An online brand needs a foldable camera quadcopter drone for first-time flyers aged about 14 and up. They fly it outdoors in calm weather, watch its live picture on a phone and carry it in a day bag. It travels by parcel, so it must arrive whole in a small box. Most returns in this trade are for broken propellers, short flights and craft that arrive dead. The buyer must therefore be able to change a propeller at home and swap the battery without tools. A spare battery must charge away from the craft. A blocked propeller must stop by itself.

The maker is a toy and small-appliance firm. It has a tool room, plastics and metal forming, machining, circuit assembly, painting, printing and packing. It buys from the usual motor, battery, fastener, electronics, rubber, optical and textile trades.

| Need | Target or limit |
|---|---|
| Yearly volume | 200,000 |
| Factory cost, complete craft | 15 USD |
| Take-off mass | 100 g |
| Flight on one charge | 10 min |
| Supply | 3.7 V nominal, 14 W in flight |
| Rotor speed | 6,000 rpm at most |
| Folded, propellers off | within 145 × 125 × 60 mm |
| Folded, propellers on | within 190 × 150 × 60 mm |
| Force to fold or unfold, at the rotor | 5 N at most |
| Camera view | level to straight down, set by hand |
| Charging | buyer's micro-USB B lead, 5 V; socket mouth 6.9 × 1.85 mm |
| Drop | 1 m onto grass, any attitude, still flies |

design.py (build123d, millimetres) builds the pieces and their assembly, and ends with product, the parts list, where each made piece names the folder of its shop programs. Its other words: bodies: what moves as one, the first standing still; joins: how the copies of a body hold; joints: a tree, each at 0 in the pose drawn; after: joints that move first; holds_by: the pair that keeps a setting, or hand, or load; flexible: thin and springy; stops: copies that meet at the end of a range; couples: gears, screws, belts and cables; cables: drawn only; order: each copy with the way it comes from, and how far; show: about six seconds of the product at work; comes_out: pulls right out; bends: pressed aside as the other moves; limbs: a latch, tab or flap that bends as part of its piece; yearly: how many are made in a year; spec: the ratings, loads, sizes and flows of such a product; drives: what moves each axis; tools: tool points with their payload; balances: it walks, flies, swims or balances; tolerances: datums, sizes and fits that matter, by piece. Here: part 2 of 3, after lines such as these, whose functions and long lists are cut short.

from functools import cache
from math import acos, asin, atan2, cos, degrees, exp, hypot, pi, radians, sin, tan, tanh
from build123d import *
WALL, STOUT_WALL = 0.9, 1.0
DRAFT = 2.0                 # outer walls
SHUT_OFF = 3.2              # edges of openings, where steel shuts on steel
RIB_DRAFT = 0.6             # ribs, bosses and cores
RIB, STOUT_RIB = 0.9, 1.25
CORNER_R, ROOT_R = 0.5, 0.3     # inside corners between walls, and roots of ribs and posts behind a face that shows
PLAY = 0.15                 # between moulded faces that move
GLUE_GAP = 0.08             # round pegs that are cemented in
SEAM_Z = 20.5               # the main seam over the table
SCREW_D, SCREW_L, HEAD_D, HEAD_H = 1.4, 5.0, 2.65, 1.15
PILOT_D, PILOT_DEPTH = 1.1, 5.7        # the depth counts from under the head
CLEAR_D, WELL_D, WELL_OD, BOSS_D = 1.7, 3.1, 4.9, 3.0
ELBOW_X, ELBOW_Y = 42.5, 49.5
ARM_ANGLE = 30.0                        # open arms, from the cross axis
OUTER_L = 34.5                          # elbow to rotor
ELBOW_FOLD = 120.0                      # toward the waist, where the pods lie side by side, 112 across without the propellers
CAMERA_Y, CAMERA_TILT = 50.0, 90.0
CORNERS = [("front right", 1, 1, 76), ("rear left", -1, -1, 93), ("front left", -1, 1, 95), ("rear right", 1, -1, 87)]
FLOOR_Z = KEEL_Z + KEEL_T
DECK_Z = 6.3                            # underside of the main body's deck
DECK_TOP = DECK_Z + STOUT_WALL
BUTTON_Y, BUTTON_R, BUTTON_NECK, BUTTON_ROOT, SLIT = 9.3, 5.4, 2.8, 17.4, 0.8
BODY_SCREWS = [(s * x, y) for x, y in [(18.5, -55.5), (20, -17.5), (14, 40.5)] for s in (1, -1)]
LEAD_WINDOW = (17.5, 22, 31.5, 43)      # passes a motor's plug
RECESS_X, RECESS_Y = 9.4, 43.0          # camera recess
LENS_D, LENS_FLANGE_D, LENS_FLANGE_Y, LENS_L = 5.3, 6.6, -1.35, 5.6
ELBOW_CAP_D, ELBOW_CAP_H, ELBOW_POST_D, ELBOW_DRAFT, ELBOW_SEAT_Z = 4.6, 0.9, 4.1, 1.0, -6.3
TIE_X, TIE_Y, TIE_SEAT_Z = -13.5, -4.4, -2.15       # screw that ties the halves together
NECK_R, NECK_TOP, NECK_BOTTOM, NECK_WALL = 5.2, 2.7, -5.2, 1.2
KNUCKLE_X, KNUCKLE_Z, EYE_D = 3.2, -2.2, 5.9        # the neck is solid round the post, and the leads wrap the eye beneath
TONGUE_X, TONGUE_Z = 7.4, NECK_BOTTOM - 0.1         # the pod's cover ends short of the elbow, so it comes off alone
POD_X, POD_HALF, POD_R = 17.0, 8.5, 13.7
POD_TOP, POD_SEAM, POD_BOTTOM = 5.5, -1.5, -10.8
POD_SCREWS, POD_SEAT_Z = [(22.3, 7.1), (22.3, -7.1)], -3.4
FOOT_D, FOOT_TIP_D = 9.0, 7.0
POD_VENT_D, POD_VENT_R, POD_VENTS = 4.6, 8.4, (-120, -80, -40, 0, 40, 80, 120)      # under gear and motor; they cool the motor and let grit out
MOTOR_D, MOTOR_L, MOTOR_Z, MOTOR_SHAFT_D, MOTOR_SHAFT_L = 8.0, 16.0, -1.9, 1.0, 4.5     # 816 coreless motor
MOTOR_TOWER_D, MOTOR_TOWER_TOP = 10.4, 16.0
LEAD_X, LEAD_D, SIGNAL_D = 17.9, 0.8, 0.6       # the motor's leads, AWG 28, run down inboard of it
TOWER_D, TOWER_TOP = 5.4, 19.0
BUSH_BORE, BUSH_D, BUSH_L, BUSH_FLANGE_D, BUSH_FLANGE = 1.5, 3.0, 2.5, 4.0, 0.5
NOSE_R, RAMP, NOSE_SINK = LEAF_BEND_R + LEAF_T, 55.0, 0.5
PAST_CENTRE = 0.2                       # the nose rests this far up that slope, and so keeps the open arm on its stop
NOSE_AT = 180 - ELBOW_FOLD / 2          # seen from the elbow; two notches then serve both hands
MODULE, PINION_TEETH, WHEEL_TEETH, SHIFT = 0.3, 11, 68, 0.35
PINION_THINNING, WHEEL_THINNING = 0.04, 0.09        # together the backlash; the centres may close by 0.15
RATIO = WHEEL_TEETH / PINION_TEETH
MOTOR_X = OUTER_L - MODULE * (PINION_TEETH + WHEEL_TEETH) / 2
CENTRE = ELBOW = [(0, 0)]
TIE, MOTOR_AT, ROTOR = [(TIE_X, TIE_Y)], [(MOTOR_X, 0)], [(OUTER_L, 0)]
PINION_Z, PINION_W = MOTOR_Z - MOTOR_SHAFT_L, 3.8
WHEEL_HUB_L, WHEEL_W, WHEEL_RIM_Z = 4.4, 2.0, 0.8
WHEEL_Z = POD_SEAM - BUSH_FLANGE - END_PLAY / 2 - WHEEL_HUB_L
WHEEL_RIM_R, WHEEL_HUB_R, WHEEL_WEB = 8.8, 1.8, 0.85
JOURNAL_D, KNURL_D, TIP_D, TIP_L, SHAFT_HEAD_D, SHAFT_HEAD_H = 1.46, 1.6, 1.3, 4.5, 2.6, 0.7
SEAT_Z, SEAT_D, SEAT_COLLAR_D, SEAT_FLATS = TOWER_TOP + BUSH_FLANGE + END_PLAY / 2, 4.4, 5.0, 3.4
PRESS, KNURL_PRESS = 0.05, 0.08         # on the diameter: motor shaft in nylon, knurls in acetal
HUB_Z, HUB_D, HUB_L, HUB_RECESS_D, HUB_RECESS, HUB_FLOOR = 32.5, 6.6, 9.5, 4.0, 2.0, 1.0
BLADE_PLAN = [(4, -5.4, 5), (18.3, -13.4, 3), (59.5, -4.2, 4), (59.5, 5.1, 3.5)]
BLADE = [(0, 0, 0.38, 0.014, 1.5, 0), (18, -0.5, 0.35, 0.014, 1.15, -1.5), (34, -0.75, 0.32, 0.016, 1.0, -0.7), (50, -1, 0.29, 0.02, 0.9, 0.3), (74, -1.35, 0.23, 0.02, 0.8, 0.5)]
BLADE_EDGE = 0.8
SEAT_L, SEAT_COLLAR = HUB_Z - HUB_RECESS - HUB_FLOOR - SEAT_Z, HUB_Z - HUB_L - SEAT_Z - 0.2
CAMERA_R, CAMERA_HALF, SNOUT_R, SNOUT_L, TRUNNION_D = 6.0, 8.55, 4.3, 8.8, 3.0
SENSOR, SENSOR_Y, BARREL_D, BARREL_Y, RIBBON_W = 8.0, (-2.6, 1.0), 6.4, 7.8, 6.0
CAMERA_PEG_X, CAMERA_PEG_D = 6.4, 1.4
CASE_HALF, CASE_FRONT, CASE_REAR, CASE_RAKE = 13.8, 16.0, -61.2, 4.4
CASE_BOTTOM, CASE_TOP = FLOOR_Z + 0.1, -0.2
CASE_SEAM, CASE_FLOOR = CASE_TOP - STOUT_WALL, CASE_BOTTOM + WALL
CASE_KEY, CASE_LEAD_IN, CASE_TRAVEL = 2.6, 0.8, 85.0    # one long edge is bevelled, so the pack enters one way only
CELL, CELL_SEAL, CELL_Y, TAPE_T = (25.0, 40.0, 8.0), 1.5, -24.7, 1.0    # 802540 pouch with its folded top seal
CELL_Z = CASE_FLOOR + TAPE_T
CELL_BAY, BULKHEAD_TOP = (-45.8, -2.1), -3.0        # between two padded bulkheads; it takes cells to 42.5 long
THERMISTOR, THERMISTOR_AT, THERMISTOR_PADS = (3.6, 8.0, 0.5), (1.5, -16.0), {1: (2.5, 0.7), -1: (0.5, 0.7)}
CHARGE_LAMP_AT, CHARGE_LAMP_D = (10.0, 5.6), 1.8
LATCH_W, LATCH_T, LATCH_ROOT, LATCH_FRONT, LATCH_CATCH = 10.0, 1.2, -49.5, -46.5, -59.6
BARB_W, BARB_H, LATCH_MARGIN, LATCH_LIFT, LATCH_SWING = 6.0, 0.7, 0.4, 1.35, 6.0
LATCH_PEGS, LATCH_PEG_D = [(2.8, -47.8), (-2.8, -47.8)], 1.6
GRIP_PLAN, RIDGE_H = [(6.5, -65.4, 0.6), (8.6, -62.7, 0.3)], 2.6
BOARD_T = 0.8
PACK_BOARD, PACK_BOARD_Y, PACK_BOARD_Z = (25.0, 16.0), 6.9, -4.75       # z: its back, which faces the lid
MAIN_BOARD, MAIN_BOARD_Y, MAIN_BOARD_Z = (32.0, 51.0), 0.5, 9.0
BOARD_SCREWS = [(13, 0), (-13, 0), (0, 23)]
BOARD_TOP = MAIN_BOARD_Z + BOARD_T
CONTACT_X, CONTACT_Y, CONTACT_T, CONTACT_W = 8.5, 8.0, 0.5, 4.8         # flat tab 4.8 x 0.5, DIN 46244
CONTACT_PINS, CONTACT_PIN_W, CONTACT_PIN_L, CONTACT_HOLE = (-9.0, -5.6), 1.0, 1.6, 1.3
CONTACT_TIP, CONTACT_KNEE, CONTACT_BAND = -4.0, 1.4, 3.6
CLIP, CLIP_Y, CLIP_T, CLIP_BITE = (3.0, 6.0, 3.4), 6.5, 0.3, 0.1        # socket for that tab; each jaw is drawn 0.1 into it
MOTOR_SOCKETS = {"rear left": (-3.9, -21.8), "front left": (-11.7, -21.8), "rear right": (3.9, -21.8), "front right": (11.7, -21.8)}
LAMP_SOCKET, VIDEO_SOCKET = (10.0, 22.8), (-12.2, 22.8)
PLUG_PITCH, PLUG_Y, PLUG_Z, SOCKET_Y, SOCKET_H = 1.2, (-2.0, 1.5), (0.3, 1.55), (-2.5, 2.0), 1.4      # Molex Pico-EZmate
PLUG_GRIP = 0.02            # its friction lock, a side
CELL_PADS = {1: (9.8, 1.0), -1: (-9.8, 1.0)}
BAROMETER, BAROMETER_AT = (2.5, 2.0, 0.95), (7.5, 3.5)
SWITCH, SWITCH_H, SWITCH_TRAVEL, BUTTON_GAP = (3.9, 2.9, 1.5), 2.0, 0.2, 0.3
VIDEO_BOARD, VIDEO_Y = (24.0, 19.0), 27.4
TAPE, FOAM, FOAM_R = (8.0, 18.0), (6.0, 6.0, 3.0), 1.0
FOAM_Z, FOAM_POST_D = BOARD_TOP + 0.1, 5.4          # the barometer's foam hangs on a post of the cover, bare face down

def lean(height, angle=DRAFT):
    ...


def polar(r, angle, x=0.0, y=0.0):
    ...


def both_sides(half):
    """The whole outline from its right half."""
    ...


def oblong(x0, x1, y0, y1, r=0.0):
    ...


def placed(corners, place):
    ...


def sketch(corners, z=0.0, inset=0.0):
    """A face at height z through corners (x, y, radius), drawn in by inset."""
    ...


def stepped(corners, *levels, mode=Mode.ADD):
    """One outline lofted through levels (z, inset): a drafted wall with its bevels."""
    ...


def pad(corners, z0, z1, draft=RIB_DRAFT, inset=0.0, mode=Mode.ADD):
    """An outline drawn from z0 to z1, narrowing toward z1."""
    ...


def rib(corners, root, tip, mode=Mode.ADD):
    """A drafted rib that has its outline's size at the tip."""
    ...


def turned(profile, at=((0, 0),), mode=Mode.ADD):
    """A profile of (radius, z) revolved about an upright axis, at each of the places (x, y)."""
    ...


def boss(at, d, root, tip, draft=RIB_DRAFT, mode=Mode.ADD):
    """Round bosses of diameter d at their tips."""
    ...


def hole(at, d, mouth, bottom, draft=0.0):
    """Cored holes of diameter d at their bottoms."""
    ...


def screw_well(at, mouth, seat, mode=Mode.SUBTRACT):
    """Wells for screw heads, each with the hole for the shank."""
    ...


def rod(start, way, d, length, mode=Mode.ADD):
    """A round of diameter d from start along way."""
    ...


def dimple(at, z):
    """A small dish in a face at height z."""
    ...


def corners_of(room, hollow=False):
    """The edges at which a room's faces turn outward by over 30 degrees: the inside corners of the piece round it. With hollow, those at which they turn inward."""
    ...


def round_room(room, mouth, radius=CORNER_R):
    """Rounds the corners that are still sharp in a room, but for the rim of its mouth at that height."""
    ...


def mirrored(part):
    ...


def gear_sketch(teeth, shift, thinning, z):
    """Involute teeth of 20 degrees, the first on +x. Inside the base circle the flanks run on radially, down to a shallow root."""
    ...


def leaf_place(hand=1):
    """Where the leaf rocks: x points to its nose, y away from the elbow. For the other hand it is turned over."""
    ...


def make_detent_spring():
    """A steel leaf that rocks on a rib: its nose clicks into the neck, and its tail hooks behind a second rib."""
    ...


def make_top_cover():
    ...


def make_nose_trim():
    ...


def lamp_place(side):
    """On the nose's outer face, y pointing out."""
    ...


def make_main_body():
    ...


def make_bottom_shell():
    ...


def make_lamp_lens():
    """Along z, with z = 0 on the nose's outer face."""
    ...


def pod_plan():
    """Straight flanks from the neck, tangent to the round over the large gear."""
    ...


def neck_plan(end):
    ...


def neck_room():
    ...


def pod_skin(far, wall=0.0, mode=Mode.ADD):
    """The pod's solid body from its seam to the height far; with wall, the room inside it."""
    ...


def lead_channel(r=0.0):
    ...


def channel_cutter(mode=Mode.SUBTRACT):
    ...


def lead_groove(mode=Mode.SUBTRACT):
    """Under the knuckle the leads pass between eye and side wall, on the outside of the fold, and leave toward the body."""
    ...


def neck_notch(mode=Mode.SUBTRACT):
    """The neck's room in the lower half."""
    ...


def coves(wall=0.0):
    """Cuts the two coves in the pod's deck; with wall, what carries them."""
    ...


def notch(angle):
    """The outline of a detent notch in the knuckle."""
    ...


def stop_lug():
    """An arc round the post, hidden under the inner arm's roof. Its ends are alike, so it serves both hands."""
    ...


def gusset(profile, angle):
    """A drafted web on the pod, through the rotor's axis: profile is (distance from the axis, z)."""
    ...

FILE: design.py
def make_outer_arm_top():
    motor_top, deck, r = MOTOR_Z + MOTOR_L, POD_TOP - 0.5, MOTOR_TOWER_D / 2
    motor_tower = [(0, POD_SEAM), (r - 0.1, POD_SEAM), (r, deck), (r - 0.12, MOTOR_TOWER_TOP - 0.8), (r - 0.9, MOTOR_TOWER_TOP), (0, MOTOR_TOWER_TOP)]
    shaft_tower = [(0, POD_SEAM), (TOWER_D / 2 - 0.1, POD_SEAM), (TOWER_D / 2, deck), (TOWER_D / 2 - 0.2, TOWER_TOP), (0, TOWER_TOP)]
    with BuildPart() as arm:
        pod_skin(POD_TOP)
        stepped(neck_plan(POD_X), (NECK_BOTTOM, 0), (NECK_TOP - 0.6, 0.08), (NECK_TOP, 0.68))
        coves()
        turned(motor_tower, MOTOR_AT)
        turned(shaft_tower, ROTOR)
        # The motor tower's ribs and the shaft tower's webs, rounded into the deck and into the towers
        boss([(MOTOR_X, side * r) for side in (1, -1)], 2.4, deck, MOTOR_TOWER_TOP - 4)
        gusset([(2, deck), (8, deck), (8, MOTOR_TOWER_TOP - 2.5), (2, MOTOR_TOWER_TOP - 1)], 180)
        for angle in (35, -35):
            gusset([(2, deck), (10.5, deck), (10.3, POD_TOP + 0.4), (2, MOTOR_TOWER_TOP - 1)], angle)
        feet = corners_of(arm.part, hollow=True).filter_by(lambda edge: edge.center().X > MOTOR_X - 2)
        fillet(feet.filter_by(lambda edge: abs(edge.center().Z - POD_TOP) < 0.01 or edge.bounding_box().size.Z > 4), ROOT_R)
        toe = r + ROOT_R - 0.03
        with BuildSketch(Plane.YZ.offset(MOTOR_X)):     # the same blend toward the neck, where it runs out on the deck's bevel
            Polygon((r - 0.5, POD_TOP - 1), (toe, POD_TOP - 1), (toe, POD_TOP + ROOT_R), (r - 0.5, POD_TOP + ROOT_R), align=None)
            with Locations((toe, POD_TOP + ROOT_R - 0.01)):
                Circle(ROOT_R, mode=Mode.SUBTRACT)
        revolve(axis=Axis((MOTOR_X, 0, 0), (0, 0, 1)), revolution_arc=180)
        with BuildPart(mode=Mode.SUBTRACT) as room:
            stepped(pod_plan(), (POD_SEAM, WALL), (POD_TOP - WALL, WALL + lean(POD_TOP - POD_SEAM)))
            coves(WALL)
            turned(motor_tower, MOTOR_AT, Mode.SUBTRACT)
            turned(shaft_tower, ROTOR, Mode.SUBTRACT)
            round_room(room, POD_SEAM)
        # The neck's side walls run on into the motor tower
        loft([sketch(oblong(POD_X - 0.5, POD_X + x, -NECK_R + y, NECK_R - y), z) for x, y, z in ((1, 0.2, NECK_BOTTOM), (3.3, 0.15, POD_SEAM), (3.9, 0.05, deck))], ruled=True)
        with BuildPart(mode=Mode.SUBTRACT) as room:
            pad(neck_room(), NECK_BOTTOM, NECK_TOP - STOUT_WALL)
            round_room(room, NECK_BOTTOM)
            turned(motor_tower, MOTOR_AT, Mode.SUBTRACT)
        pad(oblong(POD_X, POD_X + 5, NECK_WALL - NECK_R, NECK_R - NECK_WALL), NECK_BOTTOM, POD_SEAM, mode=Mode.SUBTRACT)
        # The motor tower's lead channel
        stepped(lead_channel(0.3), (NECK_TOP - 0.5, -WALL - 0.25), (MOTOR_TOWER_TOP - 1.6, -WALL))
        dimple(MOTOR_AT, MOTOR_TOWER_TOP)
        for x, y in POD_SCREWS:     # screw posts, tied to the motor tower
            rib([(*polar(BOSS_D / 2 + 0.1, angle, x, y), 0) for angle in range(0, 360, 60)], POD_TOP - 0.7, POD_SEAT_Z + WALL)
            rib(oblong(x - 1, x + 1, y * 0.6, y), POD_TOP - 0.7, POD_SEAM)
        hole(POD_SCREWS, PILOT_D, POD_SEAT_Z, POD_SEAT_Z + PILOT_DEPTH)
        bore = MOTOR_D / 2 - 0.02    # push fit for the 8 mm can: a short seat at the top, and three crush ribs down the drafted bore
        turned([(0, POD_SEAM), (bore + 0.2, POD_SEAM), (bore + 0.07, motor_top - 2.8), (bore + 0.015, motor_top - 2.5), (bore - 0.015, motor_top), (bore - 0.85, motor_top),
                (bore - 0.9, MOTOR_TOWER_TOP - STOUT_WALL), (0, MOTOR_TOWER_TOP - STOUT_WALL)], MOTOR_AT, mode=Mode.SUBTRACT)
        land = [(bore + 0.4, POD_SEAM + 0.1), (bore - 0.025, POD_SEAM + 1), (bore - 0.025, motor_top - 1), (bore + 0.4, motor_top - 1)]
        with Locations(*MOTOR_AT), PolarLocations(0, 3):
            add(Solid.extrude(Face(Wire.make_polygon([(x, -0.25, z) for x, z in land])), (0, 0.5, 0)))
        channel_cutter()
        pad(oblong(POD_X - 1, MOTOR_X - 3, -1.3, 1.3), POD_SEAM - 0.5, NECK_TOP - STOUT_WALL, DRAFT, mode=Mode.SUBTRACT)
        for side in (1, -1):
            rib(oblong(MOTOR_X - 1, MOTOR_X + 1, side * (bore - 1.3), side * (r + 1)), MOTOR_TOWER_TOP + 0.5, motor_top - 0.3, Mode.SUBTRACT)
        seat, lower, upper = BUSH_D / 2 - 0.02, POD_SEAM + BUSH_L + 0.1, TOWER_TOP - BUSH_L - 0.1
        turned([(0, POD_SEAM), (seat + 0.3, POD_SEAM), (seat, POD_SEAM + 0.3), (seat, lower), (seat - 0.12, lower), (seat - 0.21, (lower + upper) / 2),
                (seat - 0.12, upper), (seat, upper), (seat, TOWER_TOP - 0.3), (seat + 0.3, TOWER_TOP), (0, TOWER_TOP)], ROTOR, mode=Mode.SUBTRACT)
        # Elbow: the stop lug, the way for the leads, the eye, and the detent notches
        add(stop_lug())
        lead_groove()
        boss(ELBOW, EYE_D, KNUCKLE_Z, NECK_BOTTOM)
        hole(ELBOW, ELBOW_POST_D + PLAY, NECK_TOP, NECK_BOTTOM, ELBOW_DRAFT)
        for hand in (1, -1):
            rib(notch(hand * (NOSE_AT - degrees(PAST_CENTRE / (NECK_R - NOSE_SINK + NOSE_R)))), NECK_TOP, KNUCKLE_Z, Mode.SUBTRACT)
    return arm.part


def pod_vents():
    hole([*MOTOR_AT, *[polar(POD_VENT_R, angle, OUTER_L) for angle in POD_VENTS]], POD_VENT_D, POD_BOTTOM, POD_BOTTOM + WALL)


def make_outer_arm_bottom():
    with BuildPart() as cover:
        pod_skin(POD_BOTTOM)
        boss(ROTOR, FOOT_TIP_D, POD_BOTTOM + 0.5, -SEAM_Z, degrees(atan2((FOOT_D - FOOT_TIP_D) / 2, SEAM_Z + POD_BOTTOM)))
        chamfer(cover.edges().sort_by(Axis.Z)[0], 0.7)
        with BuildPart(mode=Mode.SUBTRACT):
            pod_skin(POD_BOTTOM, WALL)
            boss(POD_SCREWS, WELL_OD, POD_BOTTOM, POD_SEAT_Z + WALL, mode=Mode.SUBTRACT)
        turned([(0, POD_BOTTOM + 1), (FOOT_D / 2 - WALL, POD_BOTTOM + 1), (FOOT_TIP_D / 2 - WALL, 1.5 - SEAM_Z), (FOOT_TIP_D / 2 - 1.4, 1 - SEAM_Z), (0, 1 - SEAM_Z)], ROTOR, mode=Mode.SUBTRACT)
        neck_notch()
        half = NECK_R - NECK_WALL - PLAY
        pad(oblong(TONGUE_X, POD_X + WALL + lean(TONGUE_Z - POD_SEAM), -half, half), TONGUE_Z, TONGUE_Z + WALL, 0)     # closes the neck from below
        pod_vents()
        for angle in (0, 80, -80):      # ribs that locate the upper half
            place, edge = Pos(OUTER_L, 0) * Rot(0, 0, angle), POD_R - WALL
            rib(placed(oblong(edge - 1.05, edge + 0.2, -RIB / 2, RIB / 2), place), POD_BOTTOM + 0.8, POD_SEAM)
            pad(placed(oblong(edge - 1.05, edge - 0.13, -RIB / 2, RIB / 2), place), POD_SEAM, POD_SEAM + 1.2, 0)
        for x, y in POD_SCREWS:         # ribs that keep the motor in its tower
            rib(oblong(x - RIB / 2, x + RIB / 2, y * 0.42, y * 0.72), POD_BOTTOM + 0.8, MOTOR_Z - 0.2)
        screw_well(POD_SCREWS, POD_BOTTOM - 1, POD_SEAT_Z)
    return cover.part


# ================================================================ drive
def make_pinion():
    bore = (MOTOR_SHAFT_D - PRESS) / 2
    with BuildPart() as pinion:
        extrude(gear_sketch(PINION_TEETH, SHIFT, PINION_THINNING, 0), PINION_W, dir=(0, 0, 1))
        turned([(0, 0), (bore + 0.2, 0), (bore, 0.3), (bore, PINION_W - 0.3), (bore + 0.2, PINION_W), (0, PINION_W)], mode=Mode.SUBTRACT)
    return pinion.part


def make_large_gear():
    bore, rim, hub, web = (KNURL_D - KNURL_PRESS) / 2, WHEEL_RIM_R, WHEEL_HUB_R, WHEEL_WEB
    web_z = WHEEL_RIM_Z + (WHEEL_W - web) / 2
    with BuildPart() as gear:
        extrude(gear_sketch(WHEEL_TEETH, -SHIFT, WHEEL_THINNING, WHEEL_RIM_Z), WHEEL_W, dir=(0, 0, 1))
        hole(CENTRE, 2 * rim, 0, web_z, DRAFT)
        hole(CENTRE, 2 * rim, WHEEL_HUB_L, web_z + web, DRAFT)
        boss(CENTRE, 2 * hub, web_z, 0, 1)
        boss(CENTRE, 2 * hub, web_z, WHEEL_HUB_L, 1)
        with BuildSketch():
            with PolarLocations((rim + hub) / 2 + 0.1, 6):
                Circle(2.0)
        extrude(amount=WHEEL_HUB_L, mode=Mode.SUBTRACT)
        turned([(0, 0), (bore + 0.25, 0), (bore, 0.3), (bore, WHEEL_HUB_L), (0, WHEEL_HUB_L)], mode=Mode.SUBTRACT)
    return gear.part


def shaft_profile(journal=JOURNAL_D):
    """z = 0 under the large gear: head, knurled gear seat, journal, knurled tip."""
    shoulder, gear_seat = SEAT_Z - WHEEL_Z, WHEEL_HUB_L - 0.5
    return [(0, -SHAFT_HEAD_H), (SHAFT_HEAD_D / 2 - 0.25, -SHAFT_HEAD_H), (SHAFT_HEAD_D / 2, 0.25 - SHAFT_HEAD_H), (SHAFT_HEAD_D / 2, 0), (KNURL_D / 2 + 0.15, 0), (KNURL_D / 2, 0.2),
            (KNURL_D / 2, gear_seat), (journal / 2, gear_seat + 0.3), (journal / 2, shoulder - 0.25), (TIP_D / 2, shoulder), (TIP_D / 2, shoulder + TIP_L - 0.3),
            (TIP_D / 2 - 0.2, shoulder + TIP_L), (0, shoulder + TIP_L)]


def make_rotor_shaft():
    with BuildPart() as shaft:
        turned(shaft_profile())
    return shaft.part


def keyed_sketch(z, grow):
    """The round with two flats that drives the propeller."""
    r, flat = SEAT_D / 2 + grow, SEAT_FLATS / 2 + grow
    a = degrees(asin(flat / r))
    at = lambda angle: (*polar(r, angle), z)
    return Face(Wire([Edge.make_three_point_arc(at(-a), at(0), at(a)), Edge.make_line(at(a), at(180 - a)),
                      Edge.make_three_point_arc(at(180 - a), at(180), at(180 + a)), Edge.make_line(at(180 + a), at(-a))]))


def make_propeller_seat():
    """Pressed on the shaft's knurled tip; it keys the propeller, takes its screw and holds the shaft in the tower."""
    bore = (TIP_D - KNURL_PRESS) / 2
    with BuildPart() as seat:
        boss(CENTRE, SEAT_COLLAR_D, SEAT_COLLAR, 0, 1)
        loft([keyed_sketch(SEAT_COLLAR, 0.04), keyed_sketch(SEAT_L - 0.3, -0.03), keyed_sketch(SEAT_L, -0.3)], ruled=True)
        turned([(0, 0), (bore + 0.25, 0), (bore, 0.3), (bore, TIP_L + 0.1), (PILOT_D / 2, TIP_L + 0.3), (PILOT_D / 2, SEAT_L), (0, SEAT_L)], mode=Mode.SUBTRACT)
    return seat.part


def blade_height(x, y, depth):
    """Height of the blade's top (depth 0), middle (0.5) or underside (1). The pitch fades out across the hub."""
    a, b = next((a, b) for a, b in zip(BLADE, BLADE[1:]) if abs(x) <= b[0])
    _, height, slope, camber, thick, ridge = [p + (q - p) * (abs(x) - a[0]) / (b[0] - a[0]) for p, q in zip(a, b)]
    across = y * tanh(x / 4)
    body = BLADE_EDGE + (thick - BLADE_EDGE) * exp(-((y - ridge * tanh(x / 4)) / 6.5) ** 2)
    return height + slope * across - camber * y ** 2 - depth * body


def blade_sheet(upper, lower=None, floor=None, half_width=15, reach=64):
    """The twisted sheet of both blades between two depths, or from one depth down to a floor."""
    sections = []
    for x in range(-reach, reach + 1, 4):
        ys = [half_width * k / 4 for k in range(-4, 5)]
        top = [Vector(x, y, blade_height(x, y, upper)) for y in ys]
        under = [Vector(x, y, floor if lower is None else blade_height(x, y, lower)) for y in ys[::-1]]
        curves = [Edge.make_spline(points, parameters=list(range(9))) for points in (top, under)]
        sections.append(Wire([curves[0], Edge.make_line(top[-1], under[0]), curves[1], Edge.make_line(under[-1], top[0])]))
    return Solid.make_loft(sections)


def make_propeller_b():
    """Turns anticlockwise, seen from above."""
    with BuildPart() as propeller:
        pad([*BLADE_PLAN, *[(-x, -y, r) for x, y, r in BLADE_PLAN]], -12, 4, 0)
        add(blade_sheet(0, 1), mode=Mode.INTERSECT)
        with BuildPart():
            boss(CENTRE, HUB_D, 1, -HUB_L)
            add(blade_sheet(0.4, floor=-14, half_width=6, reach=8), mode=Mode.INTERSECT)
        hole(CENTRE, HUB_RECESS_D, 2, -HUB_RECESS, DRAFT)
        hole(CENTRE, CLEAR_D, 0, -HUB_L)
        loft([keyed_sketch(-HUB_L, 0.3), keyed_sketch(0.3 - HUB_L, 0.09), keyed_sketch(-HUB_RECESS - HUB_FLOOR, 0.02)], ruled=True, mode=Mode.SUBTRACT)
    return propeller.part


def make_propeller_a():
    """Turns clockwise."""
    return mirrored(make_propeller_b())


# ================================================================ camera
def camera_skin(wall=0.0, mode=Mode.ADD):
    r, half = CAMERA_R - wall, CAMERA_HALF - wall
    edge = 0.8 - wall / 2
    barrel = [(-half, 0), (-half + 0.1, r - edge), (-half + 0.1 + edge, r), (half - 0.1 - edge, r), (half - 0.1, r - edge), (half, 0)]
    return revolve(Face(Wire.make_polygon([(x, y, 0) for x, y in barrel])), Axis.X, 180, mode=mode)


def half_round_y(profile, mode=Mode.ADD):
    """A profile of (radius, y) swept half a turn about the lens axis, above the seam."""
    return revolve(Face(Wire.make_polygon([(-r, y, 0) for r, y in profile])), Axis.Y, 180, mode=mode)


def camera_openings(mode=Mode.SUBTRACT):
    """The lens bore with its hood, and the ribbon's slot."""
    half_round_y([(0, 2), (BARREL_D / 2 + 0.08, 2), (BARREL_D / 2 + 0.08, BARREL_Y + 0.1), (2.6, BARREL_Y + 0.1), (2.65, SNOUT_L + 0.5), (0, SNOUT_L + 0.7)], mode)
    pad(oblong(-RIBBON_W / 2 - 0.1, RIBBON_W / 2 + 0.1, -7, -4.5), 0, 0.5, SHUT_OFF, mode=mode)


def make_camera_shell():
    """Two of these, one turned over, close round the camera module."""
    with BuildPart() as shell:
        camera_skin()
        half_round_y([(0, 2), (SNOUT_R, 2), (SNOUT_R, SNOUT_L - 0.5), (SNOUT_R - 0.5, SNOUT_L), (0, SNOUT_L + 0.1)])
        end = RECESS_X + WALL + 0.4
        for side in (1, -1):
            trunnion = [(CAMERA_HALF - 0.5, 0), (CAMERA_HALF - 0.5, TRUNNION_D / 2), (end - 0.3, TRUNNION_D / 2), (end, TRUNNION_D / 2 - 0.3), (end, 0)]
            revolve(Face(Wire.make_polygon([(side * x, y, 0) for x, y in trunnion])), Axis.X, 180)
        with BuildPart(mode=Mode.SUBTRACT):
            camera_skin(STOUT_WALL)
            for side in (1, -1):
                rib(oblong(side * (SENSOR / 2 + 0.1), side * (SENSOR / 2 + 1.3), -7, 7), CAMERA_R, 1.5, Mode.SUBTRACT)
                rib(oblong(side * 3.2, side * (SENSOR / 2 + 1), -7, SENSOR_Y[0] - 0.1), CAMERA_R, 1.5, Mode.SUBTRACT)
                rib(oblong(side * (CAMERA_PEG_X - 1.6), side * 9, -1.6, 1.6), CAMERA_R, 0, Mode.SUBTRACT)
        camera_openings()
        turned([(0, 0), (CAMERA_PEG_D / 2, 0), (CAMERA_PEG_D / 2, -1.7), (CAMERA_PEG_D / 2 - 0.25, -2), (0, -2)], [(CAMERA_PEG_X, 0)])
        hole([(-CAMERA_PEG_X, 0)], CAMERA_PEG_D + GLUE_GAP, 0, 2.6)
    return shell.part


# ================================================================ battery
def case_plan(z, inset=0.0):
    """The tail face rakes back with the bottom shell."""
    rake = CASE_RAKE * (z - CASE_BOTTOM) / (CASE_SEAM - CASE_BOTTOM)
    taper = lean(CASE_SEAM - z, RIB_DRAFT)
    return sketch(oblong(taper - CASE_HALF, CASE_HALF - taper, CASE_REAR - rake, CASE_FRONT - taper, 1.5), z, inset)


@cache
def case_skin(wall=0.0):
    """The case's solid outer body, with its keying bevel and the lead-in under its nose; with wall, the room inside it."""
    with BuildPart() as skin:
        loft([case_plan(CASE_BOTTOM + wall, wall), case_plan(CASE_SEAM, wall)], ruled=True)
        for x, y, out in ((CASE_HALF - CASE_KEY, 0, (1, 0, -1)), (0, CASE_FRONT - CASE_LEAD_IN - 0.1, (0, 1, -1))):
            split(bisect_by=Plane((x, y, CASE_BOTTOM), z_dir=out).offset(-wall), keep=Keep.BOTTOM)
    return skin.part


def latch_slot():
    """A recess for the latch's root, and a slot through floor and tail in which its leaf bends; the slot's top stops the leaf."""
    half = LATCH_W / 2 + 0.3
    pad(oblong(-half, half, -68, LATCH_FRONT + 0.1), CASE_BOTTOM - 0.5, CASE_BOTTOM + LATCH_T, 0, mode=Mode.SUBTRACT)
    pad(oblong(-half, half, -68, LATCH_ROOT - 0.1), CASE_BOTTOM + LATCH_T, CASE_BOTTOM + LATCH_T + LATCH_LIFT, SHUT_OFF, mode=Mode.SUBTRACT)


def nose_openings(mode=Mode.SUBTRACT):
    """For the mouth of the micro-USB B socket, and for the craft's two contacts."""
    pad(oblong(-4.6, 4.6, CASE_FRONT - 2, CASE_FRONT + 1), CASE_SEAM + 0.5, PACK_BOARD_Z - 4.15, SHUT_OFF, mode=mode)
    for side in (1, -1):
        pad(oblong(side * CONTACT_X - 1.7, side * CONTACT_X + 1.7, CASE_FRONT - 2, CASE_FRONT + 1), CASE_SEAM + 0.5, CONTACT_TIP - 0.6, SHUT_OFF, mode=mode)


def make_battery_case():
    ledge, (rear, front) = PACK_BOARD_Z - BOARD_T, CELL_BAY
    with BuildPart() as case:
        add(case_skin())
        split(bisect_by=Plane((CASE_LEAD_IN - CASE_HALF, 0, CASE_BOTTOM), z_dir=(-1, 0, -1)), keep=Keep.BOTTOM)     # clears the roots of the bay's rails
        with BuildPart(mode=Mode.SUBTRACT) as room:
            add(case_skin(WALL))
            rib(oblong(-CASE_HALF, CASE_HALF, rear - RIB, rear), CASE_BOTTOM, BULKHEAD_TOP, Mode.SUBTRACT)
            rib(oblong(-TAPE[1] / 2, TAPE[1] / 2, front, front + RIB), CASE_BOTTOM, BULKHEAD_TOP, Mode.SUBTRACT)       # the board backs it, and the cell's leads pass its ends
            round_room(room, CASE_SEAM, WALL / 2)
            rib(oblong(-LATCH_W / 2 - 1.2, LATCH_W / 2 + 1.2, LATCH_ROOT, rear - 0.3), CASE_BOTTOM, CASE_FLOOR + 2.4, Mode.SUBTRACT)     # block for the latch's pegs
            rib(oblong(-LATCH_W / 2 - 1.2, LATCH_W / 2 + 1.2, LATCH_ROOT + 1, LATCH_FRONT + 1.1), CASE_BOTTOM, CELL_Z - 0.1, Mode.SUBTRACT)
            for side in (1, -1):    # ledges for the board
                for y in (PACK_BOARD_Y - 6.5, PACK_BOARD_Y + 5):
                    rib(oblong(side * (PACK_BOARD[0] / 2 - 0.8), side * CASE_HALF, y - RIB / 2, y + RIB / 2), CASE_BOTTOM, ledge, Mode.SUBTRACT)
        latch_slot()
        hole(LATCH_PEGS, LATCH_PEG_D + GLUE_GAP, CASE_BOTTOM, CASE_SEAM)
        hole([CHARGE_LAMP_AT], CHARGE_LAMP_D, CASE_BOTTOM, CASE_FLOOR + 0.5)     # the charge lamp shines through here
        nose_openings()
    return case.part


def make_battery_lid():
    rear, hold = CASE_REAR - CASE_RAKE, PACK_BOARD_Z + 0.1
    with BuildPart() as lid:
        stepped(oblong(-CASE_HALF, CASE_HALF, rear, CASE_FRONT, 1.5), (CASE_SEAM, 0), (CASE_TOP - 0.12, 0.02), (CASE_TOP, 0.15))
        split(bisect_by=Plane((0, CASE_FRONT - CASE_LEAD_IN, CASE_TOP), z_dir=(0, 1, 0.9)), keep=Keep.BOTTOM)
        rib(oblong(-4.1, 4.1, CASE_FRONT - 0.5 - STOUT_RIB, CASE_FRONT - 0.5), CASE_SEAM, hold)     # closes the notch over the charging socket, and holds the board down
        for side in (1, -1):
            # tongues that locate the lid for welding, a rib on the board's rear edge, and the flared slit by which a contact reaches its socket
            pad(oblong(side * (CASE_HALF - 1 - STOUT_RIB), side * (CASE_HALF - 1), CELL_BAY[0] - 12, CELL_BAY[0] - 2), CASE_SEAM, CASE_SEAM - 1.2, 0)
            rib(oblong(side * 4.5, side * 7, CELL_BAY[1] + 1.3, CELL_BAY[1] + 1.3 + STOUT_RIB), CASE_SEAM, hold)
            slit = [(0.9, CONTACT_Y - CONTACT_W / 2 - 0.6, 0.6), (0.9, CASE_FRONT - 3.5, 0), (2.2, CASE_FRONT + 1, 0)]
            pad(placed(both_sides(slit), Pos(side * CONTACT_X, 0)), CASE_SEAM, CASE_TOP, 0, mode=Mode.SUBTRACT)
    return lid.part


def make_battery_latch():
    """A leaf under the battery: its barb drops into the bottom shell. A fingertip behind the ridge lifts it free and draws the pack. z = 0 on its underside."""
    half, end, _ = GRIP_PLAN[0]
    with BuildPart() as latch:
        pad(oblong(-LATCH_W / 2, LATCH_W / 2, GRIP_PLAN[1][1] - 0.5, LATCH_FRONT), 0, LATCH_T, 0)
        pad(both_sides(GRIP_PLAN), 0, LATCH_T, 0)
        loft([sketch(oblong(inset - half, half - inset, end + y0, end + y1, 0.3), z) for z, inset, y0, y1 in ((0, 0.4, 0.2, 1.9), (-RIDGE_H, 0.9, 1.0, 1.85))], ruled=True)
        barb = [(LATCH_CATCH, 0), (LATCH_CATCH, -BARB_H), (LATCH_CATCH + 0.5, -BARB_H), (LATCH_CATCH + 2.2, 0)]
        extrude(Face(Wire.make_polygon([(-BARB_W / 2, y, z) for y, z in barb])), BARB_W, dir=(1, 0, 0))
        turned([(0, 0), (LATCH_PEG_D / 2, 0), (LATCH_PEG_D / 2, 3.1), (LATCH_PEG_D / 2 - 0.25, 3.4), (0, 3.4)], LATCH_PEGS)
    return latch.part


def contact_outline():
    """As it stands in the craft, (y, z, radius): two solder pins, a slanted band, and the tab that the pack's socket grips."""
    rear, front = CONTACT_PINS[0] - CONTACT_PIN_W, CONTACT_PINS[1] + CONTACT_PIN_W
    lead, trail, seat, top = CONTACT_Y - CONTACT_W / 2, CONTACT_Y + CONTACT_W / 2, MAIN_BOARD_Z, MAIN_BOARD_Z + CONTACT_PIN_L
    pins = [corner for y in CONTACT_PINS[::-1] for corner in ((y + CONTACT_PIN_W / 2, seat, 0), (y + CONTACT_PIN_W / 2, top, 0.3), (y - CONTACT_PIN_W / 2, top, 0.3), (y - CONTACT_PIN_W / 2, seat, 0))]
    return [(rear, seat, 0), (rear, seat - CONTACT_BAND / 2, 0.6), (lead, CONTACT_KNEE, 0.6), (lead, CONTACT_TIP, 1), (trail, CONTACT_TIP, 1),
            (trail, CONTACT_KNEE + CONTACT_BAND / 2, 1), (front + 0.3, seat - 0.5, 0.3), (front, seat, 0), *pins]


def make_battery_contact():
    """A flat brass blade, soldered through the main board. It is drawn lying, with the craft's y and z as its x and y."""
    with BuildPart() as contact:
        pad(contact_outline(), 0, CONTACT_T, 0)
    return contact.part


def make_main_board():
    """Flight controller; its origin lies under the middle of the craft."""
    with BuildPart() as board:
        with BuildSketch():
            with Locations((0, MAIN_BOARD_Y)):
                RectangleRounded(*MAIN_BOARD, 1.5)
            with Locations(*BOARD_SCREWS):
                Circle(CLEAR_D / 2, mode=Mode.SUBTRACT)
            with Locations(*[(side * CONTACT_X, y) for side in (1, -1) for y in CONTACT_PINS]):
                Circle(CONTACT_HOLE / 2, mode=Mode.SUBTRACT)
        extrude(amount=BOARD_T)
    return board.part


def make_battery_board():
    """Charger and cell protection; it lies parts down, with the two sockets on its back under the lid's slits."""
    with BuildPart() as board:
        with BuildSketch():
            RectangleRounded(*PACK_BOARD, 1)
        extrude(amount=BOARD_T)
    return board.part


def foam_pad(length, width, thickness):
    with BuildPart() as foam:
        with BuildSketch():
            RectangleRounded(length, width, FOAM_R)
        extrude(amount=thickness)
    return foam.part


def make_foam_tape():
    return foam_pad(*TAPE, TAPE_T)


def make_barometer_foam():
    return foam_pad(*FOAM)


# ================================================================ bought parts
def make_screw():
    r = SCREW_D / 2
    with BuildPart() as screw:
        turned([(0, -SCREW_L), (0.15, -SCREW_L), (r, 1.1 - SCREW_L), (r, 0), (HEAD_D / 2, 0), (HEAD_D / 2, 0.65), (0.9, HEAD_H), (0, HEAD_H)])
        with BuildSketch(Plane.XY.offset(HEAD_H - 0.6)):
            Rectangle(1.5, 0.35)
            Rectangle(0.35, 1.5)
        extrude(amount=1, mode=Mode.SUBTRACT)
    return screw.part


def make_motor():
    """The can, with z = 0 on its front face; the leads leave by a notch in the end cap."""
    with BuildPart() as can:
        turned([(0.55, 0), (MOTOR_D / 2 - 0.3, 0), (MOTOR_D / 2, 0.3), (MOTOR_D / 2, MOTOR_L), (0, MOTOR_L), (0, 12.1), (0.55, 12.1)])
        pad(oblong(-5, -2.4, -0.9, 0.9), MOTOR_L - 1.6, MOTOR_L, 0, mode=Mode.SUBTRACT)
    return can.part


def make_motor_shaft():
    with BuildPart() as shaft:
        boss(CENTRE, MOTOR_SHAFT_D, 12, -MOTOR_SHAFT_L, 0)
    return shaft.part


def make_bush():
    """z = 0 under the flange."""
    with BuildPart() as bush:
        turned([(BUSH_BORE / 2, -BUSH_L), (BUSH_D / 2 - 0.2, -BUSH_L), (BUSH_D / 2, 0.3 - BUSH_L), (BUSH_D / 2, 0), (BUSH_FLANGE_D / 2, 0), (BUSH_FLANGE_D / 2, BUSH_FLANGE), (BUSH_BORE / 2, BUSH_FLANGE)])
    return bush.part


def make_camera_module():
    with BuildPart() as module:
        pad(oblong(-SENSOR / 2, SENSOR / 2, *SENSOR_Y), -SENSOR / 2, SENSOR / 2, 0)
        rod((0, SENSOR_Y[1], 0), (0, 1, 0), BARREL_D, BARREL_Y - SENSOR_Y[1])
        rod((0, BARREL_Y - 0.4, 0), (0, 1, 0), 3.2, 1, Mode.SUBTRACT)
    return module.part


def make_video_module():
    half_x, half_y = VIDEO_BOARD[0] / 2, VIDEO_BOARD[1] / 2
    with BuildPart() as module:
        pad(oblong(-half_x, half_x, -half_y, half_y, 1), 0, BOARD_T, 0)
        pad(oblong(-10, 4, -8, 3, 0.5), BOARD_T, BOARD_T + 1.8, 0)     # shield
        pad(oblong(-5, 5, half_y - 4, half_y - 0.5), BOARD_T, BOARD_T + 1.2, 0)   # latching ribbon socket
    return module.part


def make_cell():
    with BuildPart() as cell:
        Box(*CELL, align=(Align.CENTER, Align.CENTER, Align.MIN))
        fillet(cell.edges().filter_by(Axis.Y), 2)
        pad(oblong(1 - CELL[0] / 2, CELL[0] / 2 - 1, CELL[1] / 2, CELL[1] / 2 + CELL_SEAL), 1, CELL[2] - 2, 0)
    return cell.part

def make_thermistor():
    with BuildPart() as sensor:
        Box(*THERMISTOR, align=(Align.CENTER, Align.CENTER, Align.MIN))
    return sensor.part


def make_battery_socket():
    """A surface-mount clip: two jaws reach forward from its base, and flare to take the tab."""
    half, rear, throat = CLIP[0] / 2, -CLIP[1] / 2, CONTACT_Y - CLIP_Y
    inside = [(half - CLIP_T, rear), (half - CLIP_T, rear + 1.5), (CONTACT_T / 2 - CLIP_BITE, throat - 0.2), (CONTACT_T / 2 - CLIP_BITE, throat + 0.2), (1.1, throat + 2.4)]
    with BuildPart() as clip:
        pad(oblong(-half, half, rear, -rear), 0, CLIP_T, 0)
        for side in (1, -1):
            pad(oblong(side * (half - CLIP_T), side * half, rear, rear + 1.5), 0, CLIP[2], 0)
            pad([*[(side * x, y, 0) for x, y in inside], *[(side * (x + CLIP_T), y, 0) for x, y in inside[::-1]]], 1, CLIP[2], 0)
    return clip.part


def plug_plan(ways):
    """One corner is cut, as its key."""
    half, (rear, front) = (ways + 0.7) * PLUG_PITCH / 2, PLUG_Y
    return [(-half, rear, 0), (half, rear, 0), (half, front - 0.7, 0), (half - 0.7, front, 0), (-half, front, 0)]


def make_socket(ways=2):
    """The plug is pressed in from above, and its leads leave toward -y."""
    half = (ways + 1.5) * PLUG_PITCH / 2
    with BuildPart() as socket:
        pad(oblong(-half, half, *SOCKET_Y), 0, SOCKET_H, 0)
        pad(plug_plan(ways), PLUG_Z[0], SOCKET_H, 0, mode=Mode.SUBTRACT)
        pad(oblong(-ways * PLUG_PITCH / 2, ways * PLUG_PITCH / 2, SOCKET_Y[0], 0), 0.6, SOCKET_H, 0, mode=Mode.SUBTRACT)
    return socket.part


def make_plug(ways=2):
    with BuildPart() as plug:
        pad(plug_plan(ways), *PLUG_Z, 0, -PLUG_GRIP)
    return plug.part


def make_led():
    with BuildPart() as led:
        turned([(0, 0), (1.9, 0), (1.9, 1), (1.5, 1), (1.5, 5.16), (0, 5.16)])
        fillet(led.edges().sort_by(Axis.Z)[-1], 1.45)
        for side in (1, -1):
            pad(oblong(side * 1, side * 1.5, -0.25, 0.25), 0, -4, 0)
    return led.part


def make_o_ring():
    with BuildPart() as ring:
        Torus(TRUNNION_D / 2 + 0.5, 0.5)
    return ring.part


def make_barometer():
    with BuildPart() as sensor:
        Box(*BAROMETER, align=(Align.CENTER, Align.CENTER, Align.MIN))
    return sensor.part


def make_switch():
    with BuildPart() as switch:
        Box(*SWITCH, align=(Align.CENTER, Align.CENTER, Align.MIN))
        hole(CENTRE, 1.7, SWITCH[2], 0.8 - SWITCH_TRAVEL)
    return switch.part


def make_switch_plunger():
    with BuildPart() as plunger:
        boss(CENTRE, 1.6, 0.8, SWITCH_H, 0)
    return plunger.part


# ================================================================ assembly
BODY = Pos(0, 0, SEAM_Z)
FLIP = Rot(180, 0, 0)


def arm_heading(side, end):
    return degrees(atan2(end * sin(radians(ARM_ANGLE)), side * cos(radians(ARM_ANGLE))))


ARMS = [BODY * Pos(side * ELBOW_X, end * ELBOW_Y) * Rot(0, 0, arm_heading(side, end)) for _, side, end, _ in CORNERS]
HANDS = [side * end for _, side, end, _ in CORNERS]
ROTORS = [Pos((arm * Pos(OUTER_L, 0)).position) * Rot(0, 0, corner[3]) for arm, corner in zip(ARMS, CORNERS)]
CAMERA = BODY * Pos(0, CAMERA_Y)
LAMPS = [BODY * lamp_place(side) * Rot(-90, 0, 0) for side in (1, -1)]
SOCKETS = [BODY * Pos(*MOTOR_SOCKETS[name], BOARD_TOP) for name, *_ in CORNERS]
VIDEO_PLACE, LAMP_PLACE = [BODY * Pos(*at, BOARD_TOP) * Rot(0, 0, 180) for at in (VIDEO_SOCKET, LAMP_SOCKET)]
TAPES = [Pos(0, VIDEO_Y, FLOOR_Z), Pos(0, CELL_Y, CASE_FLOOR), *[Pos(0, y, CELL_Z + CELL[2] / 2) * Rot(turn, 0, 90) for y, turn in zip(CELL_BAY, (-90, 90))]]

if __name__ == "__main__":
    propeller_b = make_propeller_b()
    propeller_a, outer_top, outer_bottom, spring = mirrored(propeller_b), make_outer_arm_top(), make_outer_arm_bottom(), make_detent_spring()
    pinion, gear, shaft, seat = make_pinion(), make_large_gear(), make_rotor_shaft(), make_propeller_seat()
    screw, motor, motor_shaft, bush = make_screw(), make_motor(), make_motor_shaft(), make_bush()
    camera_shell, lens, led, o_ring = make_camera_shell(), make_lamp_lens(), make_led(), make_o_ring()
    contact, clip, tape, socket, plug = make_battery_contact(), make_battery_socket(), make_foam_tape(), make_socket(), make_plug()
    assembly = Compound(children=[
        BODY * make_main_body(),  # Main body-1
        BODY * make_top_cover(),  # Top cover-1
        BODY * make_nose_trim(),  # Nose trim-1
        BODY * make_bottom_shell(),  # Bottom shell-1
        *[BODY * Pos(x, y, DECK_Z - WALL) * FLIP * screw for x, y in BODY_SCREWS],  # Body screw
        *[arm * leaf_place(hand) * spring for arm, hand in zip(ARMS, HANDS)],  # Detent spring
        *[arm * Pos(0, 0, ELBOW_SEAT_Z) * FLIP * screw for arm in ARMS],  # Elbow screw
        *[arm * Pos(TIE_X, hand * TIE_Y, TIE_SEAT_Z) * FLIP * screw for arm, hand in zip(ARMS, HANDS)],  # Arm screw
        *[arm * outer_top for arm in ARMS],  # Outer arm top
        *[arm * outer_bottom for arm in ARMS],  # Outer arm bottom
        *[arm * Pos(x, y, POD_SEAT_Z) * FLIP * screw for arm in ARMS for x, y in POD_SCREWS],  # Pod screw
        *[arm * Pos(MOTOR_X, 0, MOTOR_Z) * motor for arm in ARMS],  # Motor
        *[arm * Pos(MOTOR_X, 0, MOTOR_Z) * motor_shaft for arm in ARMS],  # Motor shaft
        *[arm * Pos(MOTOR_X, 0, PINION_Z) * pinion for arm in ARMS],  # Pinion
        *[arm * Pos(OUTER_L, 0, WHEEL_Z) * Rot(0, 0, 180 / WHEEL_TEETH) * gear for arm in ARMS],  # Large gear
        *[arm * Pos(OUTER_L, 0, WHEEL_Z) * shaft for arm in ARMS],  # Rotor shaft
        *[arm * Pos(OUTER_L, 0) * end * bush for arm in ARMS for end in (Pos(0, 0, TOWER_TOP), Pos(0, 0, POD_SEAM) * FLIP)],  # Bush
        *[rotor * Pos(0, 0, SEAT_Z) * seat for rotor in ROTORS],  # Propeller seat
        *[rotor * Pos(0, 0, HUB_Z) * propeller_b for rotor in ROTORS[:2]],  # Propeller B
        *[rotor * Pos(0, 0, HUB_Z) * propeller_a for rotor in ROTORS[2:]],  # Propeller A
        *[rotor * Pos(0, 0, HUB_Z - HUB_RECESS) * screw for rotor in ROTORS],  # Propeller screw
        *[CAMERA * Rot(0, turn, 0) * camera_shell for turn in (0, 180)],  # Camera shell
        CAMERA * make_camera_module(),  # Camera module-1
        *[CAMERA * Pos(side * (CAMERA_HALF + RECESS_X - 0.05) / 2, 0) * Rot(0, 90, 0) * o_ring for side in (1, -1)],  # Friction ring
        *[lamp * lens for lamp in LAMPS],  # Lamp lens
        *[lamp * Pos(0, 0, -LENS_L - 1) * led for lamp in LAMPS],  # Lamp
        BODY * Pos(0, 0, MAIN_BOARD_Z) * make_main_board(),  # Main board-1
        *[BODY * Pos(x, y, BOARD_TOP) * screw for x, y in BOARD_SCREWS],  # Board screw
        BODY * Pos(0, BUTTON_Y, BOARD_TOP) * make_switch(),  # Power switch-1
        BODY * Pos(0, BUTTON_Y, BOARD_TOP) * make_switch_plunger(),  # Switch plunger-1
        BODY * Pos(*BAROMETER_AT, BOARD_TOP) * make_barometer(),  # Barometer-1
        BODY * Pos(*BAROMETER_AT, FOAM_Z) * make_barometer_foam(),  # Barometer foam-1
        *[place * socket for place in SOCKETS],  # Socket
        *[place * plug for place in SOCKETS],  # Plug
        VIDEO_PLACE * make_socket(3),  # Video socket-1
        VIDEO_PLACE * make_plug(3),  # Video plug-1
        LAMP_PLACE * make_socket(4),  # Lamp socket-1
        LAMP_PLACE * make_plug(4),  # Lamp plug-1
        *[BODY * Plane.YZ.offset(side * CONTACT_X - CONTACT_T / 2).location * contact for side in (1, -1)],  # Battery contact
        BODY * Pos(0, VIDEO_Y, FLOOR_Z + TAPE_T) * make_video_module(),  # Wi-Fi module-1
        *[BODY * place * tape for place in TAPES],  # Foam tape
        BODY * make_battery_case(),  # Battery case-1
        BODY * make_battery_lid(),  # Battery lid-1
        BODY * Pos(0, 0, CASE_BOTTOM) * make_battery_latch(),  # Battery latch-1
        BODY * Pos(0, CELL_Y, CELL_Z) * make_cell(),  # Cell-1
        BODY * Pos(*THERMISTOR_AT, CELL_Z + CELL[2]) * make_thermistor(),  # Thermistor-1
        BODY * Pos(0, PACK_BOARD_Y, PACK_BOARD_Z) * Rot(0, 180, 0) * make_battery_board(),  # Battery board-1
        *[BODY * Pos(side * CONTACT_X, CLIP_Y, PACK_BOARD_Z) * clip for side in (1, -1)],  # Battery socket
    ])


# ================================================================ product
def point(place, x=0.0, y=0.0, z=0.0):
    return [round(v, 3) for v in (place * Pos(x, y, z)).position]


def way(place, x, y, z):
    return [round(v, 3) for v in ((place * Pos(x, y, z)).position - place.position).normalized()]


def copies(name, *numbers):
    return [f"{name}-{k}" for k in numbers]


def made(name, material, finish, **more):
    return {name: {"folder": name.lower().replace(" ", "_"), "material": material, "finish": finish, **more}}


def cable(finish, *stations, d=SIGNAL_D):
    """Each station: body, its place, a point and a direction there."""
    return {"d": d, "finish": finish, "through": [[body, point(place, *at), way(place, *heading)] for body, place, at, heading in stations]}


UP, DOWN, AHEAD, BACK, INWARD = (0, 0, 1), (0, 0, -1), (0, 1, 0), (0, -1, 0), (-1, 0, 0)
LANE = LEAD_D / 2 + 0.05
SOCKET_Z = BOARD_TOP + 1.0


def motor_lead(k, lane, finish):
    """From the end cap down the tower, along the neck, round the outside of the eye, through the inner arm, up through the deck and to its plug.

    The whole way is open from below, so the lead is laid in with its plug on. Folding winds 7 mm onto the eye.
    """
    (name, side, end, _), arm, hand = CORNERS[k], ARMS[k], HANDS[k]
    outer, off = f"{name} outer arm", lane * LANE
    at = lambda x, y, z: (x, hand * y, z)
    inside = lambda spot, heading: ("body", BODY, (side * spot[0], end * spot[1], spot[2]), (side * heading[0], end * heading[1], heading[2]))
    (socket_x, socket_y), wrap, low = MOTOR_SOCKETS[name], (EYE_D + LEAD_D) / 2 + 0.1, KNUCKLE_Z - 1.3
    rise_x, rise_y = (LEAD_WINDOW[0] + LEAD_WINDOW[1]) / 2, LEAD_WINDOW[3] - 4.5
    stations = [
        (outer, arm, at(MOTOR_X - 2.4, off, MOTOR_Z + MOTOR_L - 0.5), INWARD), (outer, arm, at(LEAD_X, off, 11), DOWN), (outer, arm, at(LEAD_X, off, 0.5), DOWN),
        (outer, arm, at(LEAD_X - 2.6, off, -2.1), INWARD), (outer, arm, at(8, 2 + off, low + 0.6 + off / 2), at(-4, 1, -0.5)), (outer, arm, at(3, wrap, low + off), INWARD),
        ("body", arm, at(0, wrap, low + off), INWARD), ("body", arm, at(-7, wrap + 1, low - 0.6 + off), INWARD), ("body", arm, at(-17, wrap - 0.5, low - 0.6 + off), at(-5, -1, 0)),
        inside((rise_x + off, rise_y - 2.5, low - 0.5), BACK), inside((rise_x + off, rise_y - 6, -0.5), UP), inside((rise_x + off, rise_y - 3, 3.2), (0, 3, 2)),
        inside((rise_x + off, rise_y, DECK_TOP), UP), inside((rise_x - 1 + off, rise_y - 3.5, SOCKET_Z), (-1, -3, 0))]
    if end > 0:
        run = MAIN_BOARD[0] / 2 + 1 + off
        stations += [("body", BODY, (side * run, 24, SOCKET_Z), BACK), ("body", BODY, (side * (run + 0.2), socket_y - 4, SOCKET_Z), BACK),
                     ("body", BODY, (side * (run - off - 2.6), socket_y - 7 - off, SOCKET_Z), (-side, 0, 0))]
    else:
        stations += [("body", BODY, (side * 10, socket_y - 9.5 - off, SOCKET_Z), (-side, 0, 0))]
    return cable(finish, *stations, ("body", BODY, (socket_x - side * lane * PLUG_PITCH / 2, socket_y + PLUG_Y[0], SOCKET_Z), AHEAD), d=LEAD_D)


def lamp_lead(side, lane, finish):
    """Between the camera's cheek and the screw post, one lead over the other, and up through the deck to the plug that both lamps share."""
    x, z = LAMP_SOCKET[0] + (side + lane / 2) * PLUG_PITCH, 3 + lane * LANE
    stations = [((side * 10.9, 41.7, z), (-side * 1.5, -5, 1))]
    stations += [((x, 37, 3.6), (0, -2, 1))] if side > 0 else [((-5.5, 37.6, z + 0.6), (4, -1, 0)), ((3.5, 36.6 + lane * LANE, z + 0.6), (1, 0, 0))]
    stations += [((x, 33.5, DECK_TOP), (0, -1, 2)), ((x, LAMP_SOCKET[1] - PLUG_Y[0] + 3, SOCKET_Z), BACK), ((x, LAMP_SOCKET[1] - PLUG_Y[0], SOCKET_Z), BACK)]
    return cable(finish, ("body", BODY * lamp_place(side), (lane * 1.25, -LENS_L - 5, 0), BACK), *[("body", BODY, at, heading) for at, heading in stations])


def video_lead(lane, finish):
    x = VIDEO_SOCKET[0] + lane * PLUG_PITCH
    return cable(finish, ("body", BODY, (x + 3, VIDEO_Y + 5, FLOOR_Z + TAPE_T + BOARD_T), UP), ("body", BODY, (x, 32.5, 2), UP), ("body", BODY, (x, 32.5, DECK_TOP + 0.5), UP),
                 ("body", BODY, (x, VIDEO_SOCKET[1] - PLUG_Y[0], SOCKET_Z), BACK))


def cell_lead(side, finish):
    x, y = CELL_PADS[side]
    return cable(finish, ("battery", BODY, (x, CELL_Y + CELL[1] / 2 + CELL_SEAL, CELL_Z + 1.7), AHEAD), ("battery", BODY, (x, y, PACK_BOARD_Z - BOARD_T), UP), d=1.0)


def thermistor_lead(side):
    (x, y), z = THERMISTOR_PADS[side], CELL_Z + CELL[2] + THERMISTOR[2] / 2
    return cable("black plastic", ("battery", BODY, (x, THERMISTOR_AT[1] + THERMISTOR[1] / 2, z), AHEAD), ("battery", BODY, (x, y - 2, z + 0.2), AHEAD), ("battery", BODY, (x, y, PACK_BOARD_Z), DOWN), d=0.4)


BLACK, SATIN, WHITE = "#141416 plastic", "#242427 plastic", "#e8e6e0 plastic"
SCREW = {"bought": "TAPPING 1.4x5", "finish": "blackened steel"}       # the thread that it forms locks it; flats, not the screw, drive each propeller
MOTOR = {"bought": "coreless brushed DC motor 816, 8 x 16 mm, 3.7 V 2 A, 1.1 mN m, 55000 rpm unloaded", "material": "steel", "finish": "steel"}
MOTOR_LEADS = {-1: ("red", "blue"), 1: ("white", "black")}      # plus and minus: clockwise under propeller A and anticlockwise under B, seen on the motor's shaft, which points down
TACT = {"bought": "tactile switch 3.9 x 2.9 x 2 mm, 12 V 50 mA", "material": "PA6"}
PLUG = {"material": "PA6", "finish": WHITE, "grams": 0.02}
bodies, joins, joints, stops, couples, drives, bends, order = {"body": []}, [], [], [], [], [], [], []
for k, ((name, side, end, _), arm, hand) in enumerate(zip(CORNERS, ARMS, HANDS)):
    n, propeller = k + 1, f"Propeller {'B' if hand > 0 else 'A'}-{k % 2 + 1}"
    top, bottom, spring, motor, motor_shaft, pinion, gear, shaft, seat, propeller_screw = [f"{piece}-{n}" for piece in (
        "Outer arm top", "Outer arm bottom", "Detent spring", "Motor", "Motor shaft", "Pinion", "Large gear", "Rotor shaft", "Propeller seat", "Propeller screw")]
    bushes, pod_screws = copies("Bush", 2 * n - 1, 2 * n), copies("Pod screw", 2 * n - 1, 2 * n)
    neighbour = f"{'rear' if end > 0 else 'front'} {name.split()[1]} rotor"
    bodies |= {f"{name} outer arm": [top, bottom, motor, *bushes, *pod_screws],
               f"{name} rotor": [shaft, gear, seat, propeller, propeller_screw], f"{name} armature": [motor_shaft, pinion]}
    joins += [[motor, top, "press"], [pinion, motor_shaft, "press"], [gear, shaft, "press"], [seat, shaft, "press"], *[[bush, top, "press"] for bush in bushes]]
    joints += [
        {"name": f"{name} elbow", "type": "hinge", "on": "body", "moves": f"{name} outer arm", "at": point(arm), "axis": [0, 0, -hand], "range": [0, ELBOW_FOLD],
         "holds_by": [spring, top], "after": {neighbour: 90}},
        {"name": f"{name} rotor", "type": "hinge", "on": f"{name} outer arm", "moves": f"{name} rotor", "at": point(arm, OUTER_L), "axis": [0, 0, hand]},
        {"name": f"{name} motor", "type": "hinge", "on": f"{name} outer arm", "moves": f"{name} armature", "at": point(arm, MOTOR_X), "axis": [0, 0, hand]}]
    stops += [{"joint": f"{name} elbow", "at": at, "between": [top, half]} for at, half in ((0, "Main body-1"), (ELBOW_FOLD, "Bottom shell-1"))]
    couples += [{"follows": f"{name} motor", "drive": f"{name} rotor", "ratio": -RATIO, "between": [pinion, gear]}]
    drives += [{"joint": f"{name} rotor", "by": [motor, motor_shaft], "rated": 0.0043, "peak": 0.006, "speed": 36000, "brake": False}]
    bends += [[spring, top]]
    order += [
        {"group": f"{name} motor", "steps": [{"put": [motor, motor_shaft]}, {"put": [pinion], "from": DOWN, "travel": 8}]},
        {"group": f"{name} spindle", "steps": [{"put": [shaft]}, {"put": [gear], "from": UP, "travel": 35}]},
        {"group": f"{name} pod", "steps": [
            {"put": [top]}, {"put": bushes[:1], "from": UP, "travel": 6}, {"put": bushes[1:], "from": DOWN, "travel": 6}, {"put": [f"@{name} motor"], "from": DOWN, "travel": 22},
            {"put": [f"@{name} spindle"], "from": DOWN, "travel": 32}, {"put": [seat], "from": UP, "travel": 8}, {"put": [bottom], "from": DOWN, "travel": 10},
            {"put": pod_screws, "from": DOWN, "travel": 20}]}]

CLIPS, CONTACTS, PLUGS = copies("Battery socket", 1, 2), copies("Battery contact", 1, 2), [*copies("Plug", 1, 2, 3, 4), "Video plug-1", "Lamp plug-1"]
BOARD_SOCKETS = [*copies("Socket", 1, 2, 3, 4), "Video socket-1", "Lamp socket-1"]
BATTERY = ["Battery case-1", "Battery lid-1", "Battery latch-1", "Cell-1", "Thermistor-1", "Battery board-1", *CLIPS, *copies("Foam tape", 2, 3, 4)]
PARKED = [775, 758, 690, 682]           # the one-piece propellers stop aslant, where they clear each other for folding: 168 across their tips


def folded(elbow):
    """The four arms at this angle, while each propeller keeps its heading."""
    return {f"{name} {joint}": angle for (name, *_), parked in zip(CORNERS, PARKED) for joint, angle in (("elbow", elbow), ("rotor", parked + elbow))}


product = {
    "name": "S60 folding toy camera quadcopter drone",
    "yearly": 200000,
    "pieces": {
        **made("Top cover", "ABS", SATIN), **made("Nose trim", "ABS", "#c4c7cc paint"), **made("Main body", "ABS", BLACK), **made("Bottom shell", "ABS", BLACK),
        **made("Outer arm top", "ABS", BLACK), **made("Outer arm bottom", "ABS", BLACK), **made("Detent spring", "stainless steel 420", "stainless steel", flexible=True),
        **made("Pinion", "PA6", WHITE), **made("Large gear", "acetal (POM)", WHITE), **made("Propeller seat", "acetal (POM)", BLACK),
        **made("Rotor shaft", "stainless steel 420", "stainless steel"), **made("Propeller A", "PP", SATIN), **made("Propeller B", "PP", SATIN),
        **made("Camera shell", "ABS", BLACK), **made("Lamp lens", "PC", "clear"),
        **made("Battery case", "ABS", BLACK), **made("Battery lid", "ABS", BLACK), **made("Battery latch", "ABS", "#c9c9c4 plastic"),
        **made("Battery contact", "brass C260", "gold"), **made("Main board", "FR4", "green"), **made("Battery board", "FR4", "green"),
        **made("Foam tape", "foam", "grey foam"), **made("Barometer foam", "foam", "black foam"),
        **{f"{where} screw": SCREW for where in ("Body", "Board", "Elbow", "Arm", "Pod", "Propeller")},
        "Motor": {**MOTOR, "grams": 3.4}, "Motor shaft": {**MOTOR, "grams": 0.1},
        "Bush": {"bought": "oil-filled sintered bronze flanged bush 1.5 x 3 x 3", "material": "sintered bronze", "finish": "bronze", "grams": 0.12},
        "Camera module": {"bought": "camera module 720p, 8 x 8 mm, with lens and flat cable, 0.5 mm pitch", "material": "PC", "finish": BLACK, "grams": 0.6},
        "Wi-Fi module": {"bought": "Wi-Fi video transmitter module 2.4 GHz, 3.7 V 0.9 W, with wire antenna", "material": "FR4", "finish": "#1d4fa0 plastic", "grams": 2.0},
        "Cell": {"bought": "lithium polymer pouch cell 802540, 3.7 V 0.7 Ah 25C", "material": "aluminium", "finish": "aluminium", "grams": 15},
        "Thermistor": {"bought": "film NTC thermistor 10k B3435, with leads", "material": "PET", "finish": "#b8792a plastic", "grams": 0.03},
        "Battery socket": {"bought": "surface-mount socket clip for a 4.8 x 0.5 flat tab, twin jaws of 3 N, hard gold on nickel, 15 A", "material": "phosphor bronze", "finish": "gold",
                           "flexible": True, "grams": 0.13},
        "Socket": {**PLUG, "bought": "Molex Pico-EZmate socket, 2 ways, 1.2 mm pitch, 2.5 A"}, "Plug": {**PLUG, "bought": "Molex Pico-EZmate plug, 2 ways, 1.2 mm pitch, 2.5 A"},
